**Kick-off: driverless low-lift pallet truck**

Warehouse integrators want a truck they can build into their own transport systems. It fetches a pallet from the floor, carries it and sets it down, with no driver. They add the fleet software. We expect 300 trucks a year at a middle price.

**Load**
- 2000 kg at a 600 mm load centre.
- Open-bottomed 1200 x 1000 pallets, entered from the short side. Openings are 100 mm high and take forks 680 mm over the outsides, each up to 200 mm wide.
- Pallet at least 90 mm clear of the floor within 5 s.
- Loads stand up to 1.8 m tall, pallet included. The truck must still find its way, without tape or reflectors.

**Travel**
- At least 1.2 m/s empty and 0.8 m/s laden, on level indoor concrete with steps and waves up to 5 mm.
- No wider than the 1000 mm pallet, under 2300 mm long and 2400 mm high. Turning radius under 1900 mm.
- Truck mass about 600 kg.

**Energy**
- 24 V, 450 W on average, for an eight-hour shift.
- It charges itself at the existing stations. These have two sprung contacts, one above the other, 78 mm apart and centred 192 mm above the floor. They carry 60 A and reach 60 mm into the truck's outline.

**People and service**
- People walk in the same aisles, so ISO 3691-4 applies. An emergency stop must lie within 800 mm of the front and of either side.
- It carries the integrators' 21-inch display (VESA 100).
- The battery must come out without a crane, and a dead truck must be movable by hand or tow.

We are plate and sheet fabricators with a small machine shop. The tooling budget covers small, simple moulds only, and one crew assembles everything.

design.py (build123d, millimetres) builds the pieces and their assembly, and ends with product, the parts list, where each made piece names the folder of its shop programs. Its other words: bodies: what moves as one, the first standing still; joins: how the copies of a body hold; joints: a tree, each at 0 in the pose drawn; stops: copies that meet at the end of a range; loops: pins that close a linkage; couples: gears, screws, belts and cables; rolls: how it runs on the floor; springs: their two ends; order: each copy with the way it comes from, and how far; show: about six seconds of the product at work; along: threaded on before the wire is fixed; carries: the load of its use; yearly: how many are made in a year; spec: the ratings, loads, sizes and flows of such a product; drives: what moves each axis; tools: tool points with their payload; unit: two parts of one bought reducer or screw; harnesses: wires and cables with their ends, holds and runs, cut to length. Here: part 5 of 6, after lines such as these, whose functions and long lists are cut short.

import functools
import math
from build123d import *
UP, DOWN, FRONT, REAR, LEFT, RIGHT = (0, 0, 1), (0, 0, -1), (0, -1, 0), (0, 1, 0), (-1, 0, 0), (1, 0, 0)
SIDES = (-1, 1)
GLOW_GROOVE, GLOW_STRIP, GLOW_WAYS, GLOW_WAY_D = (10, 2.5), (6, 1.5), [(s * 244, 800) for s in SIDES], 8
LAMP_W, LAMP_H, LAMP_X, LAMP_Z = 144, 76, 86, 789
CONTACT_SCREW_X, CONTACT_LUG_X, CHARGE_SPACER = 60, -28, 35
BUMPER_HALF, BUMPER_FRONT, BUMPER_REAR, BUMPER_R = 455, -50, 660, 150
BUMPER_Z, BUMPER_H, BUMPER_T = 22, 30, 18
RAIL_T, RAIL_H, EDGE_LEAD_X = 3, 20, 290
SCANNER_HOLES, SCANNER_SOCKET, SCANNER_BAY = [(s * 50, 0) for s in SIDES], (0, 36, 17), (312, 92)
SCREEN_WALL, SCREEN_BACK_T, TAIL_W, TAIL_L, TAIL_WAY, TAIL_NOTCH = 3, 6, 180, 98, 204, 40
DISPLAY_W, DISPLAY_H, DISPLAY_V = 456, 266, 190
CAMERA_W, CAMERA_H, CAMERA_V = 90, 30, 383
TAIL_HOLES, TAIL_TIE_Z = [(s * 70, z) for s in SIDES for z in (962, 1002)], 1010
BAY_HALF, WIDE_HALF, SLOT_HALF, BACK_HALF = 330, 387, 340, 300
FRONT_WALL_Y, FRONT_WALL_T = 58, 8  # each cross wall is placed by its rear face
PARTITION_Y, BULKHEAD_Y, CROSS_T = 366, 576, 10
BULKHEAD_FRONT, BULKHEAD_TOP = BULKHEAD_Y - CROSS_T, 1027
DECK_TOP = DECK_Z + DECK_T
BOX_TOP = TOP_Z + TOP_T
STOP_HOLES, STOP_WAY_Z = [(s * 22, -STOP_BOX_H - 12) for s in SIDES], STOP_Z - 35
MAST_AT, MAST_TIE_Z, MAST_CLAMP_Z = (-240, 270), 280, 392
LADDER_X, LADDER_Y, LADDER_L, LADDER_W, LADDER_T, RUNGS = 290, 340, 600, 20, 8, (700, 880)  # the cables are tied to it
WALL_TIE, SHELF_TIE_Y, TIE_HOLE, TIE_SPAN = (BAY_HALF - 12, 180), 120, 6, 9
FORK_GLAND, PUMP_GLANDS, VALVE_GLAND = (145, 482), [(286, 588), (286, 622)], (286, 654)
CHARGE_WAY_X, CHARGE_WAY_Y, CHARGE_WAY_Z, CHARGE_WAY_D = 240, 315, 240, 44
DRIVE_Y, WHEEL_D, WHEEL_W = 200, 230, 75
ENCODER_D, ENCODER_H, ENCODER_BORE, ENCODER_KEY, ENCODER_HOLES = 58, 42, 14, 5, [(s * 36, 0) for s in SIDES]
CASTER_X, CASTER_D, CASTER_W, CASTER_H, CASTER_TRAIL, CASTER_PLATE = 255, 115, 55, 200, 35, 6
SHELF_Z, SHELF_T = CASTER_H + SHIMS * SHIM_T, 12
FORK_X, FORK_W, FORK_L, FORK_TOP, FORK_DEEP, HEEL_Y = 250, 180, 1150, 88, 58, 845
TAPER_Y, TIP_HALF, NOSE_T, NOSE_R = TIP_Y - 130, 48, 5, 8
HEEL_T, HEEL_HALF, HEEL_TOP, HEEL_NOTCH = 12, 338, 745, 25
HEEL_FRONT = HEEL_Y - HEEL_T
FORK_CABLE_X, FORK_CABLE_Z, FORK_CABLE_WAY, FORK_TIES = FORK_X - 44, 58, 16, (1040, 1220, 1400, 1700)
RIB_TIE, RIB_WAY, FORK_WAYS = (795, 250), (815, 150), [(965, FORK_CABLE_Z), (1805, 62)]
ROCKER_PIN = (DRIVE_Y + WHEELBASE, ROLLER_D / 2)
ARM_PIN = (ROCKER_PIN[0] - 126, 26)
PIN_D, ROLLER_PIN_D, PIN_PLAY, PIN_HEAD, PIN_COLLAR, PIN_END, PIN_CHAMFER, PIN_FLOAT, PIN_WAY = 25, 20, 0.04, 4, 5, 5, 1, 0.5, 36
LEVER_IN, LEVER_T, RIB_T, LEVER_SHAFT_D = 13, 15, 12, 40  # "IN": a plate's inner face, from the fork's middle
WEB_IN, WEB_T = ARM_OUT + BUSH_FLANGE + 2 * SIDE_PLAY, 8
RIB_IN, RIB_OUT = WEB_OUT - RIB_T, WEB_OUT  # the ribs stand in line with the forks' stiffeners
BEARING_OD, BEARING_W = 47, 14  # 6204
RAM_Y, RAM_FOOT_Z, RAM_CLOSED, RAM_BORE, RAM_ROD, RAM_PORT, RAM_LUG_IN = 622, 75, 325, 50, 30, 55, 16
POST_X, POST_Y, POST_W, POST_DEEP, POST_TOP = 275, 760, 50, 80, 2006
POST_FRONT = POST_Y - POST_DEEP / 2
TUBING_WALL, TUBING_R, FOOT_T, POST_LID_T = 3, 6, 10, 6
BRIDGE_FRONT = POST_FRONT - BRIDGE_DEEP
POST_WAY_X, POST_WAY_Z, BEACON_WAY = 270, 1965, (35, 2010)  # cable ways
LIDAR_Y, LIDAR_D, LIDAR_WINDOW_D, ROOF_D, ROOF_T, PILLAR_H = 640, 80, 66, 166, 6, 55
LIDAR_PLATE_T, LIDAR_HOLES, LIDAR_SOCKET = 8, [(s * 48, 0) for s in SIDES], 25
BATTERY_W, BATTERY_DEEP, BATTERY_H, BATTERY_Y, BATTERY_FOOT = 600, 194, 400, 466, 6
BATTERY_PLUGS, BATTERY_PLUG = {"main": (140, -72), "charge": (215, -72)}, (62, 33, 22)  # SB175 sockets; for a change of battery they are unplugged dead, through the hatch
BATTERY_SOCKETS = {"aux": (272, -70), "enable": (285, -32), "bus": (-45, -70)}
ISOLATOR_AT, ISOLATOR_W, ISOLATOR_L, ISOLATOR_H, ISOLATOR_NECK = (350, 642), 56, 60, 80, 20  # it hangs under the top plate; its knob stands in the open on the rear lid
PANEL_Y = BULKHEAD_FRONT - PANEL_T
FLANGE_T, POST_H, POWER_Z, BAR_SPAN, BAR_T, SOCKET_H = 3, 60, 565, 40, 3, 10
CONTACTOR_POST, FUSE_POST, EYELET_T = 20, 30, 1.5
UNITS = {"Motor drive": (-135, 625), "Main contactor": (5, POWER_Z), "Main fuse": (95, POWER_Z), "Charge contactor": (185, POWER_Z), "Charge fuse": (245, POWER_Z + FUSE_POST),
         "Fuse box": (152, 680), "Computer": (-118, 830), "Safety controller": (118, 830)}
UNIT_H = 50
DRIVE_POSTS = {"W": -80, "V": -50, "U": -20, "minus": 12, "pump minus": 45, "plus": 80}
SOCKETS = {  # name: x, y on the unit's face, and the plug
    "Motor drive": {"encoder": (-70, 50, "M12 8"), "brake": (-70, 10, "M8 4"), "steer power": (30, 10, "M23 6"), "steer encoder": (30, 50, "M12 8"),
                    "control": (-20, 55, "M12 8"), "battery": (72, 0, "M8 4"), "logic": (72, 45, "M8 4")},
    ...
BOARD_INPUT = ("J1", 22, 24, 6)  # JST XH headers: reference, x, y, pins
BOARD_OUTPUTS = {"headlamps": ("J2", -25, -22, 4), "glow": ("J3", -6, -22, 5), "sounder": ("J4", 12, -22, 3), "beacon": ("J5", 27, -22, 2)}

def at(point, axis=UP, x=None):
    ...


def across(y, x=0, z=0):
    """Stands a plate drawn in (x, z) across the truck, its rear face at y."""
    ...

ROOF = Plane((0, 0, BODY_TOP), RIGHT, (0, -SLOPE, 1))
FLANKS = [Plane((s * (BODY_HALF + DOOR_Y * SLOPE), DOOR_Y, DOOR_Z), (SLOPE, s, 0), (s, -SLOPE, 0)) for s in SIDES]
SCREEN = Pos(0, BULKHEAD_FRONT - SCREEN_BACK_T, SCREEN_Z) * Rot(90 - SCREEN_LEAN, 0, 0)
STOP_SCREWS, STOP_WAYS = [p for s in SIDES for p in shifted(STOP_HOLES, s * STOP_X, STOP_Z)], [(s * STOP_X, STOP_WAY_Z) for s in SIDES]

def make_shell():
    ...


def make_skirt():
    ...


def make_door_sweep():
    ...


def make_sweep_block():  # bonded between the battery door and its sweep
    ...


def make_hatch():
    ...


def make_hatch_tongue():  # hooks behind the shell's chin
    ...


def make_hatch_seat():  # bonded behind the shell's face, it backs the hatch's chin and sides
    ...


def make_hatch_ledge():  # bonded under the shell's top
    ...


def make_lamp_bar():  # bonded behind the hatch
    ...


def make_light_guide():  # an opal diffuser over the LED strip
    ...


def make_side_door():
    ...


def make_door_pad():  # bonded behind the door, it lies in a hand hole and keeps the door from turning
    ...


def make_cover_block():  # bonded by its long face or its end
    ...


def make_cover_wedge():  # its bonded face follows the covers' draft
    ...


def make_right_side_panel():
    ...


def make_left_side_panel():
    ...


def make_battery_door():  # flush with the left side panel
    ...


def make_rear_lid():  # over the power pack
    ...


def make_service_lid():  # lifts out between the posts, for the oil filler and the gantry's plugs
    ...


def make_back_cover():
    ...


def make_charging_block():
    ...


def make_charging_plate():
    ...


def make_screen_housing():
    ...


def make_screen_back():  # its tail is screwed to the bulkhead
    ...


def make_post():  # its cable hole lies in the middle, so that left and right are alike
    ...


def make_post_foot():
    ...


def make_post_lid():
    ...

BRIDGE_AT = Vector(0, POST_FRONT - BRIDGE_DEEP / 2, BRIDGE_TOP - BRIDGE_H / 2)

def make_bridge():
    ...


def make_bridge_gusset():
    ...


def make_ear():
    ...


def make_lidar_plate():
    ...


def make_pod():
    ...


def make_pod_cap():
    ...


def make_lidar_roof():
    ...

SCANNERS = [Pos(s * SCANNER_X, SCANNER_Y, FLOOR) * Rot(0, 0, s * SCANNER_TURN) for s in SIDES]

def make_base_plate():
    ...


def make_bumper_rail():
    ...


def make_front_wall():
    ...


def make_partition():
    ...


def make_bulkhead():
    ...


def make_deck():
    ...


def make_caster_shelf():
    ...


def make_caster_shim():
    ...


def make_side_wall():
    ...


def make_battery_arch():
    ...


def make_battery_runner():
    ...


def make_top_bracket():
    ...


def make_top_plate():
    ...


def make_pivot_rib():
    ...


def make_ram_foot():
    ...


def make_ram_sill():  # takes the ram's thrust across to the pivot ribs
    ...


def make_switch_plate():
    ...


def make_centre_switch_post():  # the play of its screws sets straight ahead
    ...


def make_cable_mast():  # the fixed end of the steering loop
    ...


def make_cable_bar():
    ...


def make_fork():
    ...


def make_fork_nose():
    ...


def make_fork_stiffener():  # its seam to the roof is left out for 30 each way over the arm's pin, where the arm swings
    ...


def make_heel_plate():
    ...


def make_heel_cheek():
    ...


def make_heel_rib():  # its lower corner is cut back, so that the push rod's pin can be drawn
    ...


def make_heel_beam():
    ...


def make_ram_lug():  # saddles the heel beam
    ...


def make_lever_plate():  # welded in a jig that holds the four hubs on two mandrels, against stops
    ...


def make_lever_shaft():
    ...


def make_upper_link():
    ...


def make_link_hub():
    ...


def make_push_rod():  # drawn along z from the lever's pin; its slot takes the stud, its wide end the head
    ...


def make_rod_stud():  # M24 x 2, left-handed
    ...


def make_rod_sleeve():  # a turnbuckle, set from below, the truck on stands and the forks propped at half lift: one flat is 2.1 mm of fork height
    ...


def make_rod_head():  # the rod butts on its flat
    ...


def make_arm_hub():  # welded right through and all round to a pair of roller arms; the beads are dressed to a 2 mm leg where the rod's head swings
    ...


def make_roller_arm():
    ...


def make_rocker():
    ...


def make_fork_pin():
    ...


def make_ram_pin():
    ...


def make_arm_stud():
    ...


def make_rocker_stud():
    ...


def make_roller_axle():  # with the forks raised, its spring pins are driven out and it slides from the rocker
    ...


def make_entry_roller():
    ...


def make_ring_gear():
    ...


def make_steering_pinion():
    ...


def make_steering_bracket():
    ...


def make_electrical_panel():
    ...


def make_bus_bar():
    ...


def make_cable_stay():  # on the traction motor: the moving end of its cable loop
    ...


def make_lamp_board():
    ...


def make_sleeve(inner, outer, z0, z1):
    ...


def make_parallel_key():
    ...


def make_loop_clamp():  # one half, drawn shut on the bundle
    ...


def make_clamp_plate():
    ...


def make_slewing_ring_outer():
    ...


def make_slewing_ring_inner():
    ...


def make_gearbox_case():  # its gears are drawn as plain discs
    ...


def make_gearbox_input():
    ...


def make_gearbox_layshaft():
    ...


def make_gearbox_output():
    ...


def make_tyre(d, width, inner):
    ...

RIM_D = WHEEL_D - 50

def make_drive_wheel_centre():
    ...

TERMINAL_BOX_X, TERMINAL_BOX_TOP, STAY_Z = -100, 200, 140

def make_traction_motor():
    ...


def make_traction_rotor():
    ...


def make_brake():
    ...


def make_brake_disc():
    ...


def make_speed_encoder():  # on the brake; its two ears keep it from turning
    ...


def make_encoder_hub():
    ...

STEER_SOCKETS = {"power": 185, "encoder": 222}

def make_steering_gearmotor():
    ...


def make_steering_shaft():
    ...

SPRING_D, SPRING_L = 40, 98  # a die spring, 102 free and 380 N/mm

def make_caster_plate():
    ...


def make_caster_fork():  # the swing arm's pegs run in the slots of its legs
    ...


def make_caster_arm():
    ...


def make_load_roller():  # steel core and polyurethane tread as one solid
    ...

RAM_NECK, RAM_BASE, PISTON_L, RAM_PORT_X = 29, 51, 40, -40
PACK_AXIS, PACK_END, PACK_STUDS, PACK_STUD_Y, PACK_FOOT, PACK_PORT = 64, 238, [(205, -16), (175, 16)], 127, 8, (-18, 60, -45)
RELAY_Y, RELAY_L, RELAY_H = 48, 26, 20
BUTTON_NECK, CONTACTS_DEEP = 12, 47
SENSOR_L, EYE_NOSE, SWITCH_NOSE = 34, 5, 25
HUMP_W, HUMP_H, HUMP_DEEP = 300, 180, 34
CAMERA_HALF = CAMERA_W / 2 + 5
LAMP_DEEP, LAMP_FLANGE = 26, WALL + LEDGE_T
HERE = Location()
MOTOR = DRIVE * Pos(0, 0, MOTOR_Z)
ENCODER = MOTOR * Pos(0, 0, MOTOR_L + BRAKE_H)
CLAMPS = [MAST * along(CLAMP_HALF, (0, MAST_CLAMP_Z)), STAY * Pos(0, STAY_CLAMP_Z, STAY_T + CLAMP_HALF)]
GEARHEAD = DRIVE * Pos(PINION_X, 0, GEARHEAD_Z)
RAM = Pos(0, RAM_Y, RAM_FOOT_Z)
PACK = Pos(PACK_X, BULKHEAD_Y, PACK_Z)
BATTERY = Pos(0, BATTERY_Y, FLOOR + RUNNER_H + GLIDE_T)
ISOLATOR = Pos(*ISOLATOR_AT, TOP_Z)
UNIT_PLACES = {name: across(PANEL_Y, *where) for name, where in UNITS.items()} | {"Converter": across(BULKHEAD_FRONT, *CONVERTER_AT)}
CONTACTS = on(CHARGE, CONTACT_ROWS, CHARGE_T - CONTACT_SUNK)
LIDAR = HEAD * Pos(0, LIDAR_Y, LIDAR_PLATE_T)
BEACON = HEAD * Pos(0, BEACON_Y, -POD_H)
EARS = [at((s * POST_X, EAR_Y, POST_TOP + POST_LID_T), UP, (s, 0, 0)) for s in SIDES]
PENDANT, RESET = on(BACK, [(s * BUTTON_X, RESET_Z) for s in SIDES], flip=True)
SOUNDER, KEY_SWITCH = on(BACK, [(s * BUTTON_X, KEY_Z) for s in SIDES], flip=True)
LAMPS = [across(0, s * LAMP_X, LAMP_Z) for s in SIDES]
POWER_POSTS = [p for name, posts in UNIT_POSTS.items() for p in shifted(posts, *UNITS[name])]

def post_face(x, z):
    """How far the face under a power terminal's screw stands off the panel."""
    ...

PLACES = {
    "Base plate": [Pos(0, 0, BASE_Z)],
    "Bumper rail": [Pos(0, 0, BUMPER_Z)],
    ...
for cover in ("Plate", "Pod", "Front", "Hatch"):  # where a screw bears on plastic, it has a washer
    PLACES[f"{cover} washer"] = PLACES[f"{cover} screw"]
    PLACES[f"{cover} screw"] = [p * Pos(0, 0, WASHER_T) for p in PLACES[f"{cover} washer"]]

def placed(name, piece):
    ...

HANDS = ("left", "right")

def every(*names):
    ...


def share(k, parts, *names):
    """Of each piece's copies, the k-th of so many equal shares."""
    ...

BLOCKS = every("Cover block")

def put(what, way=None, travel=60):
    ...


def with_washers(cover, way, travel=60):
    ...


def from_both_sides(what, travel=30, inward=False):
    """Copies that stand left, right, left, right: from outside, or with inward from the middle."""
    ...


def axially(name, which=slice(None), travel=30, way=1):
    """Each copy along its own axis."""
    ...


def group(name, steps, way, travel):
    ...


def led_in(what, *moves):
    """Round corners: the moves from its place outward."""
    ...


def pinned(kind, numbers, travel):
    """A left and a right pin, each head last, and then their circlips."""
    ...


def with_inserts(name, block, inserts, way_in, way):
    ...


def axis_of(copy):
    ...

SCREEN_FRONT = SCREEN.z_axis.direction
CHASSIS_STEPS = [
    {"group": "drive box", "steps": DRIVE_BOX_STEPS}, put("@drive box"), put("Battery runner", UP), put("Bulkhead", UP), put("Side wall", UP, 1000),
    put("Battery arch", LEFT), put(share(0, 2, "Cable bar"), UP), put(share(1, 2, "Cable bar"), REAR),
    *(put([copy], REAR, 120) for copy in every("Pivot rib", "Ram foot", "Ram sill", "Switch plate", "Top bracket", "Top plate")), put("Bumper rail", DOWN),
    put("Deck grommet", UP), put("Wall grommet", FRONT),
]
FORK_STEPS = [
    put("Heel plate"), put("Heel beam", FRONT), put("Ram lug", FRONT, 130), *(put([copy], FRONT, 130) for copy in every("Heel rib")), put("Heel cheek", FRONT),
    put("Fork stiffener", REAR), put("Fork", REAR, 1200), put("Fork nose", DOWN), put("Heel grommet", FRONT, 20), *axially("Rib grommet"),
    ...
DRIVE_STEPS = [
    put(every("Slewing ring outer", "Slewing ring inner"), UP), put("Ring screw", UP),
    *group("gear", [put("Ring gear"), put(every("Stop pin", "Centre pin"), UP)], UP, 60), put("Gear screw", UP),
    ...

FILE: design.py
LIFT_STEPS = [
    put(every("Lead coupler", "Aerial coupler", "Fork gland", "Pump gland", "Valve gland", "Isolator gland", "Enable gland"), FRONT),
    put("Power pack", REAR, 280), put("Pack screw", REAR), put("Pack terminal screw", REAR), put("Lift switch", RIGHT, 40),
    led_in(every("Lift cylinder", "Lift ram"), (0, 0, 60), (0, 250, 0)), put(["Ram pin-1"], LEFT, 380), put(["Ram circlip-1"], RIGHT, 8),
    *group("forks", FORK_STEPS, REAR, 300), *pinned("Link", (1, 2), 175), *pinned("Link", (3, 4), 175),
    led_in(["Ram pin-2"], (-80, 0, 0), (0, 68, 0)), led_in(["Ram circlip-2"], (80, 0, 0), (0, 68, 0)),
]
PANEL_STEPS = [
    put("Electrical panel"), put(every(*UNITS), FRONT), put("Unit screw", FRONT), put("Bus bar", FRONT), put("Precharge relay", FRONT), put("Terminal screw", FRONT),
    put("Board spacer", FRONT), put("Lamp board", FRONT), put("Board screw", FRONT),
]
BACK_STEPS = [
    put("Back cover"), put(every("Reset button", "Pendant socket", "Key switch", "Sounder"), REAR), put(every("Reset contacts", "Pendant terminals", "Key switch contacts", "Sounder terminals"), FRONT),
]
GANTRY_STEPS = [
    put("Bridge"), put("Post", REAR), put("Post foot", DOWN), put("Post lid", UP), *from_both_sides("Bridge gusset"), put("Lidar plate", UP),
    put("Ear", UP), put("Aerial", UP), put(every("Lidar", "Lidar window"), UP), put("Lidar screw", UP),
    *group("pod", [put("Pod"), put("Beacon", DOWN), put("Beacon nut", UP, 100)], FRONT, 100), *with_washers("Pod", DOWN, 110),
]

ELECTRIC_STEPS = [
    *LIFT_STEPS, {"group": "panel", "steps": PANEL_STEPS}, led_in("@panel", (0, -25, 0), (0, 0, 560)), put("Panel screw", FRONT), put("Converter", FRONT), put("Converter screw", FRONT),
    put("Glide strip", UP), put("Battery", LEFT, 780), put("Battery screw", UP),
    put("Rear lid", UP, 40), *group("back", BACK_STEPS, REAR, 60), put("Back screw", REAR),
    led_in("Battery isolator", (0, 0, -30), (80, 0, 0)), put("Isolator screw", UP, 40), put("Isolator knob", UP, 30), put("Isolator terminal screw", REAR, 30),
    *(put(share(k, 2, "Emergency stop button", "Emergency stop box"), REAR) for k in (0, 1)), put("Stop box screw", REAR),
    put("Safety edge", DOWN), put("Charge spacer", FRONT),
    *group("charging contacts", [put("Charging block"), put("Charging plate", FRONT), *with_washers("Plate", REAR), put("Lug screw", REAR)], FRONT, 60), put("Charge screw", FRONT, 80),
    *group("gantry", GANTRY_STEPS, UP, 300), put("Post screw", UP), put("Service lid", REAR, 250), put("Lid screw", UP),
    put("Pod cap", UP, 130), put("Cap sleeve", UP, 120), put("Roof pillar", UP), put("Lidar roof", UP), put("Roof screw", UP, 140), put(share(0, 2, "Loop clamp"), RIGHT, 30), put("Hole plug", FRONT),
    put(share(1, 2, "Loop clamp"), RIGHT, 30), put("Clamp plate", RIGHT, 30), put("Clamp screw", RIGHT, 50),
]
SKIRT_STEPS = [
    put("Skirt"), *(s for i, insert in enumerate(every("Skirt insert")) for s in with_inserts(f"skirt block {i + 1}", BLOCKS[i], [insert], axis_of(insert), REAR if i < 2 else -axis_of(insert))),
    *from_both_sides(share(0, 2, "Cover wedge"), inward=True), put(share(0, 2, "Wedge insert"), REAR),
]
SHELL_STEPS = [
    put("Shell"), put(BLOCKS[4:6], REAR), put(share(1, 2, "Cover wedge"), DOWN), put(share(1, 2, "Wedge insert"), REAR),
    put("Hatch ledge", DOWN), put("Ledge insert", ROOF.z_dir), put("Hatch seat", REAR), put("Glow strip", FRONT), put("Light guide", FRONT),
]
HATCH_STEPS = [put("Hatch"), put("Hatch tongue", REAR), put("Lamp bar", REAR), put("Lamp insert", REAR), put("Headlamp", REAR), put("Lamp screw", REAR)]
COVER_STEPS = [
    put("Left side panel", (-0.4, -0.92, 0), 150), put("Right side panel", (0.4, -0.92, 0), 150), *axially("Side screw"), *axially("Corner screw"),
    *group("skirt", SKIRT_STEPS, FRONT, 680), {"group": "shell", "steps": SHELL_STEPS}, led_in("@shell", (0, 0, 14), (0, -650, 0)), *with_washers("Front", UP, 100), put("Wedge screw", REAR),
    *(led_in(share(k, 2, "Safety scanner", "Scanner window"), (0, 0, 17), (s * 110, -110, 0)) for k, s in enumerate(SIDES)), put("Scanner screw", UP, 30),
    *(s for k, hand in enumerate(HANDS) for s in group(f"{hand} door", [put(share(k, 2, "Side door")), put(share(k, 2, "Door pad"), -FLANKS[k].z_dir)], FLANKS[k].z_dir, 60)),
    *axially("Door knob"), {"group": "battery door", "steps": [put("Battery door"), put("Sweep block", LEFT), put("Door sweep", LEFT)]},
    led_in("@battery door", (-5, 0, 0), (0, 55, 0), (-100, 0, 0)), put("Door screw", LEFT),
    *group("screen", [put("Screen back"), put(every("Display", "Camera"), SCREEN_FRONT), put("Display screw", -SCREEN_FRONT)], UP, 120), put("Tail screw", FRONT),
    *group("screen front", [put("Screen housing"), put(BLOCKS[6:], -SCREEN_FRONT), put("Screen insert", -SCREEN_FRONT)], SCREEN_FRONT, 80), put("Screen screw", -SCREEN_FRONT),
    *group("hatch", HATCH_STEPS, UP, 540), *with_washers("Hatch", ROOF.z_dir),
]
# Each welded frame is reamed or bored, tapped and coated before the first loose piece goes on it.
ORDER = CHASSIS_STEPS + DRIVE_STEPS + ELECTRIC_STEPS + COVER_STEPS


# ---------------------------------------------------------------- wiring
# Rails, all returning to the battery's minus; the frame carries no current.
#   B+      the battery's main plug, 24 V, behind its own 150 A fuse: isolator, then slow main fuse, 100 A; 50 mm2 or copper bar only.
#           A blow on the isolator's knob breaks B+ under load, and its auxiliary contact has the battery cut all its outlets: no bare metal is then live.
#   SW+     behind the main contactor: motor drive (80 A without end) and power pack (60 A for the 4 s of a laden lift). The safety controller closes the
#           precharge relay for 3 s before the contactor, and gives up if the drive's link has not risen. With both open, the link bleeds down.
#   CHARGE  the battery's charge plug: charge fuse, 70 A, and charge contactor, which joins it to the charging plates (60 A, 25 mm2) only at the charger.
#           A flat battery takes the workshop charger's plug in the same socket.
#   AUX     the battery's own 15 A outlet: converter
#   L24     converter, 24 V, 12.5 A at most, switched on by the key: fuse box. Its branches stay apart through the units that pass them on:
#           computer 3 A; lidar and display 2 A; safety controller with coils and valves 3 A; lamps 2 A; scanners and centre switch 1 A; fork sensors 1 A; drive logic 2 A
# Traction motor: motor drive, three 25 mm2 phases, with its encoder and brake cables, in "Traction". Steering motor and its encoder: motor
# drive, "Steering power" and "Steering encoder". Pump's starter relay and lowering valve: safety controller, "Pump control".
# Speed encoder, keyed on the rotor: supplied and read by the safety controller alone, in "Traction". The controller checks sine against cosine, and
# both against the drive's speed; it switches the scanners' fields by them, and stops the truck if they differ.
# Scanners, safety edge, centre switch, stop and reset buttons, pendant, fork tip, pallet and lift sensors: inputs of the safety controller.
# A stop drops the main contactor ("Contactor coils") and the drive's safe-torque-off inputs ("Drive control"), and the brake falls in; the drive's logic
# and encoders stay alive. The truck starts again only on the reset button, and only if both contactors' mirror contacts report them open.
# Laden it runs at 1 m/s and stops in 0.6 m; forks first, where the scanners do not see, at 0.3 m/s (ISO 3691-4).
# Lidar, aerials, display and camera: computer. Headlamps, glow, beacon and sounder: lamp board, on four outputs of the safety controller.

THREADED = {"fitted_in_place": True}  # the cable is threaded bare, and then gets this plug


def plug(copy, by, point, out, **more):
    return {"on": copy, "by": by, "at": tuple(point), "out": tuple(out), **more}


def lead(copy, place, point, out, **more):
    """Where a unit's own lead leaves it, in the unit's coordinates."""
    mouth = place * at(point, out)
    return plug(copy, "lead", mouth.position, mouth.z_axis.direction, **more)


def socket(unit, name, **more):
    x, y, by = SOCKETS[unit][name]
    return plug(f"{unit}-1", by, (UNIT_PLACES[unit] * Pos(x, y, UNIT_H + SOCKET_H)).position, FRONT, row=RIGHT, keyed="coding ring and label", **more)


def post_lug(unit, dx, out=DOWN, z=POWER_Z):
    x = UNITS[unit][0] + dx
    stud = every("Terminal screw")[POWER_POSTS.index((x, z))] if post_face(x, z) > POST_H else f"{unit}-1"  # the screws are drawn seated, without the lug's thickness under them
    return plug(stud, "ring M8", (x, PANEL_Y - post_face(x, z), z), out, row=FRONT)


def battery_plug(name, row):
    return plug("Battery-1", "SB175", (BATTERY * Pos(*BATTERY_PLUGS[name], BATTERY_H + BATTERY_PLUG[2])).position, UP, row=row, keyed="housing colour and its key")


def battery_socket(name, by):
    return plug("Battery-1", by, (BATTERY * Pos(*BATTERY_SOCKETS[name], BATTERY_H + SOCKET_H)).position, UP)


def header(name):
    return {"board": "Lamp board-1", "ref": BOARD_OUTPUTS.get(name, BOARD_INPUT)[0]}


def contact_block(copy, place, pitch=7):
    return plug(copy, "ferrule", (place * Pos(0, 0, -CONTACTS_DEEP)).position, FRONT, row=UP, pitch=pitch)


def stop_socket(k):
    return plug(every("Emergency stop box")[k], "M8 4", (STOP_WAYS[k][0], BULKHEAD_FRONT - SOCKET_H, STOP_WAY_Z), FRONT)


def tie(copy, point, way):
    return {"tie": copy, "at": tuple(point), "along": tuple(way)}


def on_post(side, z, d, dx=0):
    return tie(every("Cable bar")[side > 0], (side * (LADDER_X + dx), LADDER_Y - LADDER_T - d / 2, z), UP)


def on_rung(k, x, d, dz=0):
    return tie(every("Cable bar")[2 + k], (x, LADDER_Y + LADDER_T + d / 2, RUNGS[k] + dz), RIGHT)


def gland(name, k=0):
    x, _, z = PLACES[name][k].position
    return {"by": every(name)[k], "at": (x, BULKHEAD_FRONT - 6, z), "along": REAR}


def fork_in(point, way):
    return {"at": point, "along": way}


def cable(kind, start, end, nets, amps=0.1, first=1, pins=range(1, 9)):
    """Its cores go from the pins counted on from first to those pins; all but the signals, in small letters, carry the amps."""
    colours = ("brown", "blue", "black", "white", "grey", "pink", "violet", "orange")
    cores = [[net, str(first + k), str(pins[k]), colours[k], 0.05 if net[0].islower() else amps] for k, net in enumerate(nets.split())]
    return {"kind": kind, "from": start, "to": end, "cores": cores}


def ready_made(kind, d, start, end, amps=0.05):
    return {"kind": kind, "d": d, "from": start, "to": end, "amps": amps}


def harness(name, ends, holds, runs, cables=(), wires=(), after="Hole plug-1"):
    """Each run lists its ends, holds and points; the free lengths between them stand in FREE_LENGTHS."""
    lengths, laid = iter(FREE_LENGTHS.get(name, ())), []
    for run in runs:
        run = run if isinstance(run, dict) else {"via": run}
        laid.append(run | {"via": [x for stop in run["via"][:-1] for x in ([stop, next(lengths, 0)] if isinstance(stop, str) else [tuple(stop)])] + run["via"][-1:]})
    return {"name": name, "after": after, "ends": ends, "holds": holds, "runs": laid, "cables": list(cables), "wires": list(wires)}


def single(name, start, end, way, kind, nets, amps=0.1, **more):
    """One cable from end to end, along points and ties."""
    holds = {f"tie {k + 1}": stop for k, stop in enumerate(way) if isinstance(stop, dict)}
    via = [f"tie {k + 1}" if isinstance(stop, dict) else stop for k, stop in enumerate(way)]
    return harness(name, {"a": start, "b": end}, holds, [["a", *via, "b"]], [cable(kind, "a", "b", nets, amps)], **more)


def battery_harnesses():
    """Plus goes from the main plug through the isolator to the main fuse; the isolator's auxiliary contact closes the battery's enable loop."""
    load, supply = (plug("Battery isolator-1", "ring M8", place.position, DOWN, row=REAR, **THREADED) for place in PLACES["Isolator terminal screw"])
    ends = {"plug": battery_plug("main", LEFT), "isolator": supply, "drive": post_lug("Motor drive", DRIVE_POSTS["minus"])}
    runs = [["plug", (150, 408, 600), (210, 420, 615), (285, 410, 595), (355, 440, 575), "gland", (366, 660, 595), "isolator"],
            ["plug", (105, 398, 585), (20, 425, 520), (-70, 440, 485), (-118, 480, 500), "drive"]]
    back = [["isolator", (336, 660, 595), "gland"],
            {"via": ["gland", (332, 470, 565), (280, 432, 560), (200, 445, 600), (145, 475, 635), "fuse"], "cover": "sleeve"}]  # it rounds the side wall's edge
    contact = lead("Battery isolator-1", ISOLATOR, (0, -20, -ISOLATOR_H), DOWN)
    return [
        harness("Battery", ends, {"gland": gland("Isolator gland", 1)}, runs, wires=[["BATTERY+", "plug.1", "isolator.1", "50 mm2 flex red", 100], ["B-", "plug.2", "drive.1", "50 mm2 flex black", 100]]),
        harness("Isolator", {"isolator": load, "fuse": post_lug("Main fuse", FUSE_POST, UP)}, {"gland": gland("Isolator gland")}, back, wires=[["B+", "isolator.1", "fuse.1", "50 mm2 flex red", 100]]),
        single("Battery enable", contact, battery_socket("enable", "M8 4") | THREADED, [(350, 612, 560), gland("Enable gland"), (345, 470, 540), (310, 435, 535)], "2x0.25 cable", "battery_on1 battery_on2"),
    ]


def traction_harness():
    x, y = MAST_AT
    phases, beside = {"U": -28, "V": -14, "W": 0}, x + 11.5
    out_of_motor = lambda dy: lead("Traction motor-1", MOTOR, (TERMINAL_BOX_X + 16, dy, TERMINAL_BOX_TOP), UP)
    ends = {**{p: post_lug("Motor drive", DRIVE_POSTS[p]) for p in phases}, **{f"motor {p}": out_of_motor(dy) for p, dy in phases.items()},
            "encoder in": socket("Motor drive", "encoder"), "brake out": socket("Motor drive", "brake"), "speed in": socket("Safety controller", "speed"), "encoder": out_of_motor(20),
            "brake": lead("Brake-1", ENCODER, (-52, -16, 0), UP), "speed": lead("Speed encoder-1", ENCODER, (-ENCODER_D / 2, 0, ENCODER_H / 2), LEFT)}
    holds = {"mast foot": tie("Cable mast-1", (beside, y, DECK_TOP + MAST_TIE_Z), UP), "rung": tie(every("Cable bar")[2], (-125, LADDER_Y + LADDER_T / 2, RUNGS[0] + LADDER_W / 2 + 3), RIGHT),
             **{name: {"by": half, "at": tuple(place.position), "along": UP, "after": "Clamp screw-1"} for name, half, place in zip(("mast top", "stay"), every("Loop clamp"), CLAMPS)}}
    runs = [*([p, (ends[p]["at"][0], 450, 500), (beside + 15, 330, 510), "mast foot"] for p in phases),
            ["encoder in", (-212, 390, 620), (-222, 325, 520), "mast foot"], ["brake out", (-200, 400, 590), (-215, 325, 530), "mast foot"],
            ["speed in", (70, 385, 795), (-40, 355, 730), "rung", (-180, 335, 660), (-195, 315, 540), "mast foot"],
            {"via": ["mast foot", "mast top", (-232, 272, 840), (-155, 235, 940), (-80, 198, 845), "stay"], "cover": "braid"},
            *(["stay", end] for end in ("motor U", "motor V", "motor W", "encoder", "brake", "speed"))]
    cables = [cable("8x0.14 screened robot cable", "encoder in", "encoder", "T5V T0V t_clock+ t_clock- t_data+ t_data- t_heat1 t_heat2"),
              cable("2x0.5 robot cable", "brake out", "brake", "BRAKE+ BRAKE-", 1.3), cable("6x0.14 screened robot cable", "speed in", "speed", "E5V E0V sin+ sin- cos+ cos-")]
    return harness("Traction", ends, holds, runs, cables, [[p, f"{p}.1", f"motor {p}.1", "25 mm2 flex orange", 55] for p in phases])


def pump_lead(k, name, net, colour, start, inside, beyond):
    x, z = PACK_STUDS[k]
    stud = plug("Power pack-1", "ring M8", (PACK * Pos(x, PACK_STUD_Y, z)).position, RIGHT, row=REAR, **THREADED)
    return harness(f"Pump {name}", {"a": start, "b": stud}, {"gland": gland("Pump gland", k)}, [["a", *inside, "gland", *beyond, "b"]],
                   wires=[[net, "a.1", "b.1", f"50 mm2 flex {colour}", 60]], after="Panel screw-1")


def power_pack_harnesses():
    valves = plug("Power pack-1", "M12 4", (PACK * Pos(PACK_END + SOCKET_H, PACK_AXIS + 20, -20)).position, RIGHT, **THREADED)
    return [
        pump_lead(0, "plus", "SW+", "red", post_lug("Main contactor", -CONTACTOR_POST), [(40, 490, 512), (190, 470, 530), (270, 455, 575)], [(280, 670, 620), (225, 703, 644)]),
        pump_lead(1, "minus", "B-", "black", post_lug("Motor drive", DRIVE_POSTS["pump minus"], (0.6, 0, -0.8)), [(-10, 510, 500), (170, 505, 503), (255, 440, 540), (288, 450, 612)], [(285, 665, 650), (225, 703, 676)]),
        single("Pump control", socket("Safety controller", "pump"), valves, [(200, 415, 745), (280, 470, 665), gland("Valve gland"), (275, 635, 648)], "4x0.5 cable", "LIFT 0V LOWER 0V", 1, after="Panel screw-1"),
    ]


def charging_harness():
    lugs = [plug(copy, "ring M6", (place * Pos(CONTACT_LUG_X, 0, 0)).position, RIGHT, row=REAR, after="Lug screw-1") for copy, place in zip(every("Charging plate"), CONTACTS)]
    ends = {"lower plate": lugs[0], "upper plate": lugs[1], "contactor": post_lug("Charge contactor", -CONTACTOR_POST),
            "fuse": post_lug("Charge fuse", 0, UP, POWER_Z + 2 * FUSE_POST), "plug": battery_plug("charge", RIGHT)}
    holds = {"shelf": tie("Caster shelf-2", (CASTER_X, SHELF_TIE_Y, SHELF_Z + SHELF_T + 8), REAR), "post": on_post(1, 400, 15, -4)}
    runs = [["lower plate", (50, 28, 160), (150, 32, 215), (215, 50, 233), "shelf"], ["upper plate", (50, 28, 233), (150, 32, 242), (215, 50, 245), "shelf"],
            ["shelf", (250, 260, 235), (CHARGE_WAY_X + 4, CHARGE_WAY_Y, DECK_TOP - 5), "post"],
            ["post", (290, 360, 480), (280, 430, 490), (195, 465, 505), "contactor"], ["post", (275, 335, 520), (245, 365, 590), "plug"], ["plug", (222, 405, 635), (240, 465, 675), "fuse"]]
    wires = [["PLATE+", "upper plate.1", "contactor.1", "25 mm2 flex red", 60], ["B-", "lower plate.1", "plug.2", "25 mm2 flex black", 60],
             ["CHARGE", "plug.1", "fuse.1", "25 mm2 flex red", 60]]
    return harness("Charging", ends, holds, runs, wires=wires)


def scanner_harness(k):
    s, hand = SIDES[k], HANDS[k]
    mouth = SCANNERS[k] * at(SCANNER_SOCKET, REAR)
    ends = {"scanner": plug(every("Safety scanner")[k], "M12 8", mouth.position, mouth.z_axis.direction, exit=UP), "input": socket("Safety controller", f"{hand} scanner")}
    holds = {"wall": tie("Front wall-1", (s * (BAY_HALF + 4.5), FRONT_WALL_Y - FRONT_WALL_T / 2, WALL_TIE[1]), UP), "post foot": on_post(s, 470, 10 - 2 * s, 3), "post": on_post(s, 640, 10 - 2 * s, 3)}
    round_the_deck = [(s * x, y, z) for x, y, z in ((346, 72, 290), (336, 115, 350), (290, 230, 395))]
    runs = [["scanner", "wall"], {"via": ["wall", *round_the_deck, "post foot", "post"], "cover": "braid"}]
    cables = [cable("8x0.14 cable", "scanner", "input", f"L24_SCAN 0V {hand}_ossd1 {hand}_ossd2 {hand}_warn {hand}_field1 {hand}_field2 {hand}_field3", 0.2)]
    if s > 0:
        runs.append(["post", (255, 320, 740), (215, 390, 785), "input"])
    else:
        ends |= {"edge": lead("Safety edge-1", HERE, (-EDGE_LEAD_X, BUMPER_FRONT + BUMPER_T, BUMPER_Z + RAIL_H + 4), REAR), "edge input": socket("Safety controller", "bumper"),
                 "centre": lead("Centre switch-1", PLACES["Centre switch"][0], (0, 0, -SENSOR_L), DOWN), "centre input": socket("Safety controller", "centre")}
        holds["rung"] = tie(every("Cable bar")[3], (-110, LADDER_Y + LADDER_T / 2, RUNGS[1] - LADDER_W / 2 - 6.5), RIGHT)
        runs += [{"via": ["edge", (-EDGE_LEAD_X, 20, 44), (-EDGE_LEAD_X, 45, 66), (-298, 45, 105), (-330, 44, 140), "wall"], "dressed": True},  # it rises behind the scanner's field
                 {"via": ["post", (-275, 320, 760), (-220, 340, 840), "rung"], "cover": "braid"}, ["rung", (0, 385, 830), "input"], ["rung", (0, 390, 852), "edge input"],
                 ["centre", (-255, 210, 405), (-285, 290, 410), "post foot"], ["rung", (20, 380, 820), "centre input"]]
        cables += [cable("2x0.25 cable", "edge", "edge input", "edge1 edge2"), cable("4x0.25 cable", "centre", "centre input", "L24_SCAN centre2 0V centre1", 0.05)]
    return harness(f"{hand.title()} scanner", ends, holds, runs, cables)


def up_a_post(name, kind, k, start, inside, beyond, end, cores, ties=()):
    """From the panel to a coupler in the bulkhead; and the unit's own lead, which is laid in the gantry on the bench and plugged in behind it."""
    copy, place, coax = every(kind)[k], PLACES[kind][k], kind == "Aerial coupler"
    front, back = (plug(copy, "SMA" if coax else "M12 8", (place * Pos(0, 0, z)).position, out, row=RIGHT, keyed="label") for z, out in ((SOCKET_H, FRONT), (-CROSS_T - SOCKET_H, REAR)))
    (x, _, z), post, lane = place.position, SIDES[k] * POST_X, POST_Y + 5 * SIDES[coax]
    rise = ["a", (x, POST_Y - 55, z + 3), (post, lane, BOX_TOP), (post, lane, 1300), (post, lane, POST_WAY_Z - 110), *beyond, "b"]
    return [harness(name, {"a": start, "b": front}, dict(ties), [["a", *inside, "b"]], [cores]),
            harness(f"{name} lead", {"a": back | {"after": "Post screw-1"}, "b": end}, {}, [{"via": rise, "cover": "braid"}], [cores], after="Pod screw-1")]


def gantry_harnesses():
    over = lambda s: [(s * POST_X, POST_Y - 8, POST_WAY_Z - 15), (s * (POST_WAY_X + 2), POST_FRONT, POST_WAY_Z), (s * 240, BRIDGE_AT.Y, POST_WAY_Z)]
    aerials = [lead(copy, ear, (0, 0, -POST_LID_T), DOWN) for copy, ear in zip(every("Aerial"), EARS)]
    coax = ready_made("coax RG58", 5, "a", "b")
    return [
        *up_a_post("Lidar", "Lead coupler", 0, socket("Computer", "lidar"), [(-215, 385, 740)], [*over(-1), (-55, LIDAR_Y + LIDAR_SOCKET, POST_WAY_Z)], lead("Lidar-1", LIDAR, (0, LIDAR_SOCKET, 0), DOWN),
                   cable("8x0.14 screened cable", "a", "b", "L24_NAV 0V tx+ tx- rx+ rx- L24_NAV 0V", 0.2)),
        *up_a_post("Left aerial", "Aerial coupler", 0, socket("Computer", "left aerial"), [(-235, 420, 780)], [], aerials[0], coax),
        *up_a_post("Beacon", "Lead coupler", 1, header("beacon"), [(80, 400, 660), (240, 385, 690)], [*over(1), (80, BRIDGE_AT.Y, 2000), (BEACON_WAY[0], BRIDGE_FRONT, BEACON_WAY[1])],
                   lead("Beacon-1", BEACON, (0, 0, BUTTON_NECK), UP), cable("2x0.34 cable", "a", "b", "LAMP_SUPPLY BEACON", 0.15)),
        *up_a_post("Right aerial", "Aerial coupler", 1, socket("Computer", "right aerial"), [(0, 380, 850), "rung", (265, 420, 795)], [], aerials[1], coax, {"rung": on_rung(1, 130, 5.2, -6)}),
    ]


def left_stop_harness():
    ends = {"stop": stop_socket(0), "pendant": contact_block("Pendant terminals-1", PENDANT, 4), **{f"{name} input": socket("Safety controller", name) for name in ("left stop", "pendant")}}
    holds = {"first": on_rung(1, -170, 12, 8), "second": on_rung(1, -50, 12, 8)}
    runs = [["stop", (-320, 420, 935), "first", "second", "left stop input"], ["pendant", (-320, 400, 875), "first"], ["second", (40, 385, 860), "pendant input"]]
    cables = [cable("4x0.25 cable", "stop", "left stop input", "test1 left_stop1 test2 left_stop2"),
              cable("8x0.25 screened cable", "pendant", "pendant input", "L24_SCAN 0V test1 enable1 test2 enable2 can_h can_l")]
    return harness("Left stop and pendant", ends, holds, runs, cables)


def fork_harness():
    tail = lambda name, k: lead(every(name)[k], PLACES[name][k], (0, 0, -SENSOR_L), DOWN)
    sensors = {"lowered": tail("Lift switch", 0), "raised": tail("Lift switch", 1), "pallet": tail("Pallet sensor", 0),
               **{f"{hand}_tip": tail("Tip sensor", k) | {"by": "M8 4"} | THREADED for k, hand in enumerate(HANDS)}}
    rib, web = FORK_X - RIB_OUT, FORK_X - WEB_IN - WEB_T / 2
    holds = {"gland": gland("Fork gland"), "fork": fork_in((FORK_GLAND[0], BULKHEAD_Y + 24, FORK_GLAND[1]), REAR), "rib": tie("Heel rib-3", (rib - 5, *RIB_TIE), UP)}
    runs = [{"via": ["inputs", (185, 400, 800), (178, 370, 680), (178, 415, 560), (150, 465, 486), "gland", "fork", (145, 655, 450), (150, 690, 340), (162, 765, 305), "rib"], "cover": "braid"},
            ["fork", (135, 660, 420), "lowered"], ["fork", (140, 665, 525), "raised"], ["rib", (150, 765, 165), (105, 755, 118), "pallet"]]
    for s, hand, stiffener, in_rib, in_heel in zip(SIDES, HANDS, every("Fork stiffener")[1:3], every("Rib grommet"), every("Heel grommet")):
        ties = {f"{hand} {k + 1}": tie(stiffener, (s * (rib - 2.5), y, FORK_CABLE_Z), REAR) for k, y in enumerate(FORK_TIES)}
        holds |= ties | {f"{hand} rib": {"by": in_rib, "at": (s * (rib + RIB_T / 2), *RIB_WAY), "along": (s, 0, 0)},
                         f"{hand} heel": {"by": in_heel, "at": (s * FORK_CABLE_X, HEEL_FRONT + HEEL_T / 2, FORK_CABLE_Z), "along": REAR}}
        over = [(130, 805, 185), (0, 815, 160)] if s < 0 else [(145, 805, 190), (150, 812, 155)]
        runs += [{"via": ["rib", *over, f"{hand} rib"], "cover": "braid"},
                 [f"{hand} rib", (s * (FORK_CABLE_X + 2), 814, 125), (s * FORK_CABLE_X, 813, 80), f"{hand} heel"],
                 {"via": [f"{hand} heel", (s * 200, 900, FORK_CABLE_Z), (s * web, *FORK_WAYS[0]), list(ties)[0]], "cover": "braid"}, list(ties),
                 {"via": [list(ties)[-1], (s * web, *FORK_WAYS[1]), (s * (FORK_X - 25), TAPER_Y + 15, 60), f"{hand}_tip"], "cover": "braid"}]
    cables = [cable("3x0.25 robot cable", "inputs", name, f"L24_FORK 0V {name}", 0.05, 3 * k + 1, (1, 2, 3) if end["by"] == "lead" else (1, 3, 4))  # the plugs' pins are those of IEC 60947-5-2
              for k, (name, end) in enumerate(sensors.items())]
    return harness("Fork sensors", {"inputs": socket("Safety controller", "forks", **THREADED), **sensors}, holds, runs, cables)


def screen_harness():
    inside = lambda x, v: tuple((SCREEN * Pos(x, v, HUMP_DEEP / 2)).position)
    down, under = -SCREEN.y_axis.direction, DISPLAY_V + 20 - HUMP_H / 2
    ends = {"video in": plug("Display-1", "HDMI", inside(-20, under), down, row=RIGHT), "supply": plug("Display-1", "lead", inside(20, under), down),
            "lens": plug("Camera-1", "lead", inside(CAMERA_HALF, CAMERA_V), RIGHT), **{name: socket("Computer", name) for name in ("video", "display", "camera")}}
    holds = {"tail": tie("Screen back-1", (0, BULKHEAD_FRONT - SCREEN_BACK_T - 6, TAIL_TIE_Z), UP)}
    runs = [["video in", "tail"], ["supply", "tail"], ["lens", inside(165, 330), inside(165, 110), inside(30, 20), "tail"],
            ["tail", (-25, 500, 945), (-60, 420, 915), "video"], ["tail", (-40, 500, 945), (-95, 415, 920), "display"], ["tail", (-60, 510, 945), (-135, 435, 915), "camera"]]
    cables = [ready_made("HDMI cable", 5, "video", "video in"), cable("8x0.25 screened cable", "display", "supply", "L24_NAV 0V L24_NAV 0V touch+ touch- dim wake", 0.6), ready_made("USB cable", 4, "camera", "lens", 0.4)]
    return harness("Screen", ends, holds, runs, cables, after="Tail screw-1")


def lamp_pair(name, ends, holds, runs, amps, after):
    cables = [cable("2x0.34 cable", "board", hand, f"LAMP_SUPPLY {name.upper()}", amps, 2 * k + 1) for k, hand in enumerate(HANDS)]
    return harness(name.title(), {"board": header(name), **dict(zip(HANDS, ends))}, holds, runs, cables, after=after)


def coil_harness():
    contactors = {name.lower(): lead(f"{name} contactor-1", UNIT_PLACES[f"{name} contactor"], (0, 25, UNIT_H), UP) for name in ("Main", "Charge")}
    units = contactors | {"precharge": lead("Precharge relay-1", PLACES["Precharge relay"][0], (CONTACTOR_POST, RELAY_Y, RELAY_H), UP)}
    runs = [{"via": ["outputs", "fork"], "cover": "sleeve"}, ["fork", (35, 430, 600), "main"], ["fork", (160, 470, 645), "charge"], ["fork", (50, 440, 635), "precharge"]]
    wires = []
    for end in units:
        cores = [(f"{end.upper()}_COIL", "red", 0.5), ("0V", "blue", 0.5)] + [("test1", "white", 0.05), (f"{end}_open", "yellow", 0.05)] * (end in contactors)
        wires += [[net, f"outputs.{len(wires) + pin}", f"{end}.{pin}", f"AWG22 {colour}", amps] for pin, (net, colour, amps) in enumerate(cores, 1)]
    return harness("Contactor coils", {"outputs": socket("Safety controller", "coils"), **units}, {"fork": fork_in((85, 440, 690), UP)}, runs, wires=wires)


FREE_LENGTHS = {
    "Battery": [425, 197, 420], "Isolator": [197, 410], "Battery enable": [170, 195],
    "Traction": [330, 320, 315, 330, 285, 320, 315, 114, 545, 178, 173, 173, 175, 110, 110], "Charging": [355, 350, 355, 350, 295, 245],
    "Pump plus": [430, 280], "Pump minus": [545, 310], "Pump control": [320, 150], "Lift hose": [595],
    "Left scanner": [126, 470, 180, 212, 350, 220, 220, 235, 260], "Right scanner": [126, 470, 173, 290], "Screen": [135, 165, 615, 280, 295, 295],
    "Lidar": [295], "Lidar lead": [1805], "Beacon": [480], "Beacon lead": [1830], "Left aerial": [270], "Left aerial lead": [1470], "Right aerial": [265, 340], "Right aerial lead": [1470],
    "Fork sensors": [570, 40, 360, 175, 155, 220, 410, 130, 215, 183, 183, 304, 255, 140, 130, 215, 183, 183, 304, 255],
    "Steering power": [335], "Steering encoder": [355], "Battery bus": [160], "Computer bus": [195], "Drive control": [300],
    "Auxiliary supply": [220], "Converter output": [245], "Computer supply": [295], "Controller supply": [220], "Drive logic": [250],
    "Left stop and pendant": [305, 125, 170, 310, 195], "Right stop": [285], "Reset": [340], "Key": [220], "Contactor coils": [115, 198, 180, 125],
    "Sounder": [260, 180, 285], "Lamp control": [210], "Glow": [350, 535, 330, 535], "Headlamps": [255, 320, 260, 125],
}
HARNESSES = [
    *battery_harnesses(), traction_harness(), *power_pack_harnesses(), charging_harness(), *map(scanner_harness, (0, 1)), *gantry_harnesses(), fork_harness(), screen_harness(),
    *(single(f"Steering {what}", socket("Motor drive", f"steer {what}"), plug("Steering gearmotor-1", by, (GEARHEAD * Pos(0, 30 + SOCKET_H, STEER_SOCKETS[what])).position, REAR), [], *rest)
      for what, by, *rest in (("power", "M23 6", "3x4 cable", "SU SV SW", 17), ("encoder", "M12 8", "6x0.14 screened cable", "S5V S0V clock+ clock- data+ data-"))),
    single("Auxiliary supply", battery_socket("aux", "M12 power 4"), socket("Converter", "in"), [(290, 392, 600), (330, 410, 645)], "2x2.5 cable", "AUX B-", 12),
    single("Converter output", socket("Converter", "out"), socket("Fuse box", "in"), [(310, 400, 690), (220, 400, 705)], "2x2.5 cable", "L24 0V", 8),
    single("Battery bus", battery_socket("bus", "M12 4"), socket("Motor drive", "battery"), [], "3x0.25 screened cable", "can_h can_l can_0v"),
    single("Computer supply", socket("Fuse box", "computer"), socket("Computer", "power"), [(100, 415, 725), (-40, 415, 765)], "4x0.75 cable", "L24_PC L24_NAV 0V 0V", 1.6),
    single("Controller supply", socket("Fuse box", "controller"), socket("Safety controller", "power"), [(145, 400, 767)], "8x0.5 cable", "L24_SAFE L24_SAFE L24_LAMP L24_SCAN L24_FORK 0V 0V 0V", 1.3),
    single("Drive logic", socket("Fuse box", "drive"), socket("Motor drive", "logic"), [(85, 430, 715), (-35, 430, 705)], "2x0.34 cable", "L24_DRIVE 0V", 0.6),
    single("Computer bus", socket("Computer", "bus"), socket("Safety controller", "bus"), [(20, 405, 890)], "3x0.25 screened cable", "can_h can_l can_0v"),
    single("Drive control", socket("Safety controller", "drive"), socket("Motor drive", "control"), [(0, 400, 765), (-115, 400, 700)], "8x0.14 screened cable", "can_h can_l can_0v sto1 sto2 sto_0v speed1 speed2"),
    left_stop_harness(), single("Right stop", stop_socket(1), socket("Safety controller", "right stop"), [(325, 450, 945), (230, 415, 905)], "4x0.25 cable", "test1 right_stop1 test2 right_stop2"),
    single("Reset", contact_block("Reset contacts-1", RESET), socket("Safety controller", "reset"), [(300, 420, 872), (190, 395, 870)], "2x0.25 cable", "test1 reset"),
    single("Key", contact_block("Key switch contacts-1", KEY_SWITCH), socket("Converter", "key"), [(335, 440, 780)], "2x0.25 cable", "key1 key2"),
    single("Sounder", header("sounder"), contact_block("Sounder terminals-1", SOUNDER), [(25, 400, 690), on_rung(0, -60, 4.5, 5), on_rung(0, -230, 4.5, 5), (-335, 430, 790)], "2x0.25 cable", "LAMP_SUPPLY SOUNDER"),
    single("Lamp control", socket("Safety controller", "lamps"), header("input"), [(75, 425, 745)], "6x0.25 cable", "+24V GND " + " ".join(f"{name.upper()}_ON" for name in BOARD_OUTPUTS), 0.7),
    coil_harness(),
    lamp_pair("glow", [lead("Glow strip-1", across(0), (*way, 0), DOWN) for way in GLOW_WAYS],
              {"left rung": on_rung(0, -200, 4.5, -5), "right rung": on_rung(0, 200, 4.5, -5)},
              [["board", (s * 30, 400, 670), f"{hand} rung", (s * 325, 350, 725), (s * 320, 200, 780), hand] for s, hand in zip(SIDES, HANDS)], 0.05, "@shell"),
    lamp_pair("headlamps", [plug(copy, "Superseal 2", (place * Pos(0, 0, -LAMP_DEEP)).position, REAR, row=RIGHT, keyed="either fits") for copy, place in zip(every("Headlamp"), LAMPS)],
              {"rung": on_rung(0, 90, 7.5, 4), "fork": fork_in((120, 160, LAMP_Z), (-0.5, -0.87, 0))},
              [{"via": ["board", (10, 400, 695), "rung", (170, 345, 745), (175, 250, 780), "fork"], "cover": "braid"}, ["fork", (-40, 90, LAMP_Z + 10), "left"], ["fork", "right"]], 0.25, "Screen screw-1"),
    harness("Lift hose", {"pack": plug("Power pack-1", "fitting", (PACK * Pos(PACK_PORT)).position, DOWN), "ram": plug("Lift cylinder-1", "fitting", (RAM * Pos(RAM_PORT_X, 0, RAM_PORT)).position, LEFT)},
            {}, [["pack", (-120, 630, 400), (-155, 625, 210), (-115, RAM_Y, 137), "ram"]], [{"kind": "hydraulic hose DN6, 225 bar", "d": 12, "from": "pack", "to": "ram"}]),
]


def lifted(height):
    """The forks at that height, with both rollers of each rocker on the floor."""
    drop = ROCKER_PIN[1] - ARM_PIN[1]
    swing = math.degrees(sum(math.asin(h / math.dist(ARM_PIN, ROCKER_PIN)) for h in (drop, height - drop)))
    return {"lift": height, "left rocker": round(swing, 1), "right rocker": round(swing, 1)}


if __name__ == "__main__":
    assembly = Compound(children=[
        *placed("Base plate", make_base_plate()),  # Base plate
        *placed("Front wall", make_front_wall()),  # Front wall
        *placed("Partition", make_partition()),  # Partition
        *placed("Bulkhead", make_bulkhead()),  # Bulkhead
        *placed("Deck", make_deck()),  # Deck
        *placed("Caster shelf", make_caster_shelf()),  # Caster shelf
        *placed("Caster shim", make_caster_shim()),  # Caster shim
        *placed("Side wall", make_side_wall()),  # Side wall
        *placed("Battery arch", make_battery_arch()),  # Battery arch
        *placed("Battery runner", make_battery_runner()),  # Battery runner
        *placed("Top bracket", make_top_bracket()),  # Top bracket
        *placed("Top plate", make_top_plate()),  # Top plate
        *placed("Pivot rib", make_pivot_rib()),  # Pivot rib
        *placed("Ram foot", make_ram_foot()),  # Ram foot
        *placed("Ram sill", make_ram_sill()),  # Ram sill
        *placed("Switch plate", make_switch_plate()),  # Switch plate
        *placed("Centre switch post", make_centre_switch_post()),  # Centre switch post

        *placed("Cable mast", make_cable_mast()),  # Cable mast
        *placed("Cable bar", make_cable_bar()),  # Cable bar
        *placed("Bumper rail", make_bumper_rail()),  # Bumper rail
        *placed("Steering bracket", make_steering_bracket()),  # Steering bracket
        *placed("Fork", make_fork()),  # Fork
        *placed("Fork nose", make_fork_nose()),  # Fork nose
        *placed("Fork stiffener", make_fork_stiffener()),  # Fork stiffener
        *placed("Heel plate", make_heel_plate()),  # Heel plate
        *placed("Heel cheek", make_heel_cheek()),  # Heel cheek
        *placed("Heel rib", make_heel_rib()),  # Heel rib
        *placed("Heel beam", make_heel_beam()),  # Heel beam
        *placed("Ram lug", make_ram_lug()),  # Ram lug
        *placed("Lever plate", make_lever_plate()),  # Lever plate
        *placed("Lever shaft", make_lever_shaft()),  # Lever shaft
        *placed("Upper link", make_upper_link()),  # Upper link
        *placed("Link hub", make_link_hub()),  # Link hub
        *placed("Lever hub", make_link_hub()),  # Lever hub
        *placed("Push rod", make_push_rod()),  # Push rod
        *placed("Rod stud", make_rod_stud()),  # Rod stud
        *placed("Rod sleeve", make_rod_sleeve()),  # Rod sleeve
        *placed("Rod head", make_rod_head()),  # Rod head
        *placed("Roller arm", make_roller_arm()),  # Roller arm
        *placed("Arm hub", make_arm_hub()),  # Arm hub
        *placed("Rocker", make_rocker()),  # Rocker
        *placed("Link pin", make_fork_pin()),  # Link pin
        *placed("Fork pin", make_fork_pin()),  # Fork pin
        *placed("Ram pin", make_ram_pin()),  # Ram pin
        *placed("Rod pin", make_ram_pin()),  # Rod pin
        *placed("Arm stud", make_arm_stud()),  # Arm stud
        *placed("Rocker stud", make_rocker_stud()),  # Rocker stud
        *placed("Roller axle", make_roller_axle()),  # Roller axle
        *placed("Ring gear", make_ring_gear()),  # Ring gear
        *placed("Steering pinion", make_steering_pinion()),  # Steering pinion
        *placed("Entry roller", make_entry_roller()),  # Entry roller
        *placed("Post", make_post()),  # Post
        *placed("Post foot", make_post_foot()),  # Post foot
        *placed("Post lid", make_post_lid()),  # Post lid
        *placed("Bridge", make_bridge()),  # Bridge
        *placed("Bridge gusset", make_bridge_gusset()),  # Bridge gusset
        *placed("Lidar plate", make_lidar_plate()),  # Lidar plate
        *placed("Screen back", make_screen_back()),  # Screen back
        *placed("Left side panel", make_left_side_panel()),  # Left side panel
        *placed("Right side panel", make_right_side_panel()),  # Right side panel
        *placed("Battery door", make_battery_door()),  # Battery door
        *placed("Rear lid", make_rear_lid()),  # Rear lid
        *placed("Service lid", make_service_lid()),  # Service lid
        *placed("Back cover", make_back_cover()),  # Back cover
        *placed("Cable stay", make_cable_stay()),  # Cable stay
        *placed("Shell", make_shell()),  # Shell
        *placed("Skirt", make_skirt()),  # Skirt
        *placed("Hatch", make_hatch()),  # Hatch
        *placed("Screen housing", make_screen_housing()),  # Screen housing
        *placed("Side door", make_side_door()),  # Side door
        *placed("Door pad", make_door_pad()),  # Door pad
        *placed("Door sweep", make_door_sweep()),  # Door sweep
        *placed("Sweep block", make_sweep_block()),  # Sweep block
        *placed("Hatch tongue", make_hatch_tongue()),  # Hatch tongue
        *placed("Hatch seat", make_hatch_seat()),  # Hatch seat
        *placed("Hatch ledge", make_hatch_ledge()),  # Hatch ledge
        *placed("Lamp bar", make_lamp_bar()),  # Lamp bar
        *placed("Cover block", make_cover_block()),  # Cover block
        *placed("Cover wedge", make_cover_wedge()),  # Cover wedge
        *placed("Light guide", make_light_guide()),  # Light guide
        *placed("Pod", make_pod()),  # Pod
        *placed("Pod cap", make_pod_cap()),  # Pod cap
        *placed("Ear", make_ear()),  # Ear
        *placed("Lidar roof", make_lidar_roof()),  # Lidar roof
        *placed("Electrical panel", make_electrical_panel()),  # Electrical panel
        *placed("Charging block", make_charging_block()),  # Charging block
        *placed("Charging plate", make_charging_plate()),  # Charging plate
        *placed("Bus bar", make_bus_bar()),  # Bus bar
        *placed("Lamp board", make_lamp_board()),  # Lamp board
        *placed("Slewing ring outer", make_slewing_ring_outer()),  # Slewing ring outer
        *placed("Slewing ring inner", make_slewing_ring_inner()),  # Slewing ring inner
        *placed("Gearbox case", make_gearbox_case()),  # Gearbox case
        *placed("Gearbox input", make_gearbox_input()),  # Gearbox input
        *placed("Gearbox layshaft", make_gearbox_layshaft()),  # Gearbox layshaft
        *placed("Gearbox output", make_gearbox_output()),  # Gearbox output
        *placed("Drive tyre", make_tyre(WHEEL_D, WHEEL_W, RIM_D)),  # Drive tyre
        *placed("Drive wheel centre", make_drive_wheel_centre()),  # Drive wheel centre
        *placed("Traction motor", make_traction_motor()),  # Traction motor
        *placed("Traction rotor", make_traction_rotor()),  # Traction rotor
        *placed("Brake", make_brake()),  # Brake
        *placed("Brake disc", make_brake_disc()),  # Brake disc
        *placed("Speed encoder", make_speed_encoder()),  # Speed encoder
        *placed("Encoder hub", make_encoder_hub()),  # Encoder hub
        *placed("Loop clamp", make_loop_clamp()),  # Loop clamp
        *placed("Clamp plate", make_clamp_plate()),  # Clamp plate
        *placed("Steering gearmotor", make_steering_gearmotor()),  # Steering gearmotor
        *placed("Steering shaft", make_steering_shaft()),  # Steering shaft
        *placed("Pinion key", make_parallel_key()),  # Pinion key
        *placed("Caster plate", make_caster_plate()),  # Caster plate
        *placed("Caster fork", make_caster_fork()),  # Caster fork
        *placed("Caster arm", make_caster_arm()),  # Caster arm
        *placed("Caster spring", make_sleeve(SPRING_D / 2, SPRING_D, 0, SPRING_L)),  # Caster spring
        *placed("Caster wheel", make_tyre(CASTER_D, CASTER_W, 15.1)),  # Caster wheel
        *placed("Load roller", make_load_roller()),  # Load roller
        *placed("Roller bearing inner", make_sleeve(ROLLER_PIN_D, 28.6, 0, BEARING_W)),  # Roller bearing inner
        *placed("Roller bearing outer", make_sleeve(29.2, BEARING_OD, 0, BEARING_W)),  # Roller bearing outer
        *placed("Roller shim", make_sleeve(ROLLER_PIN_D + 0.1, 28, 0, 1)),  # Roller shim
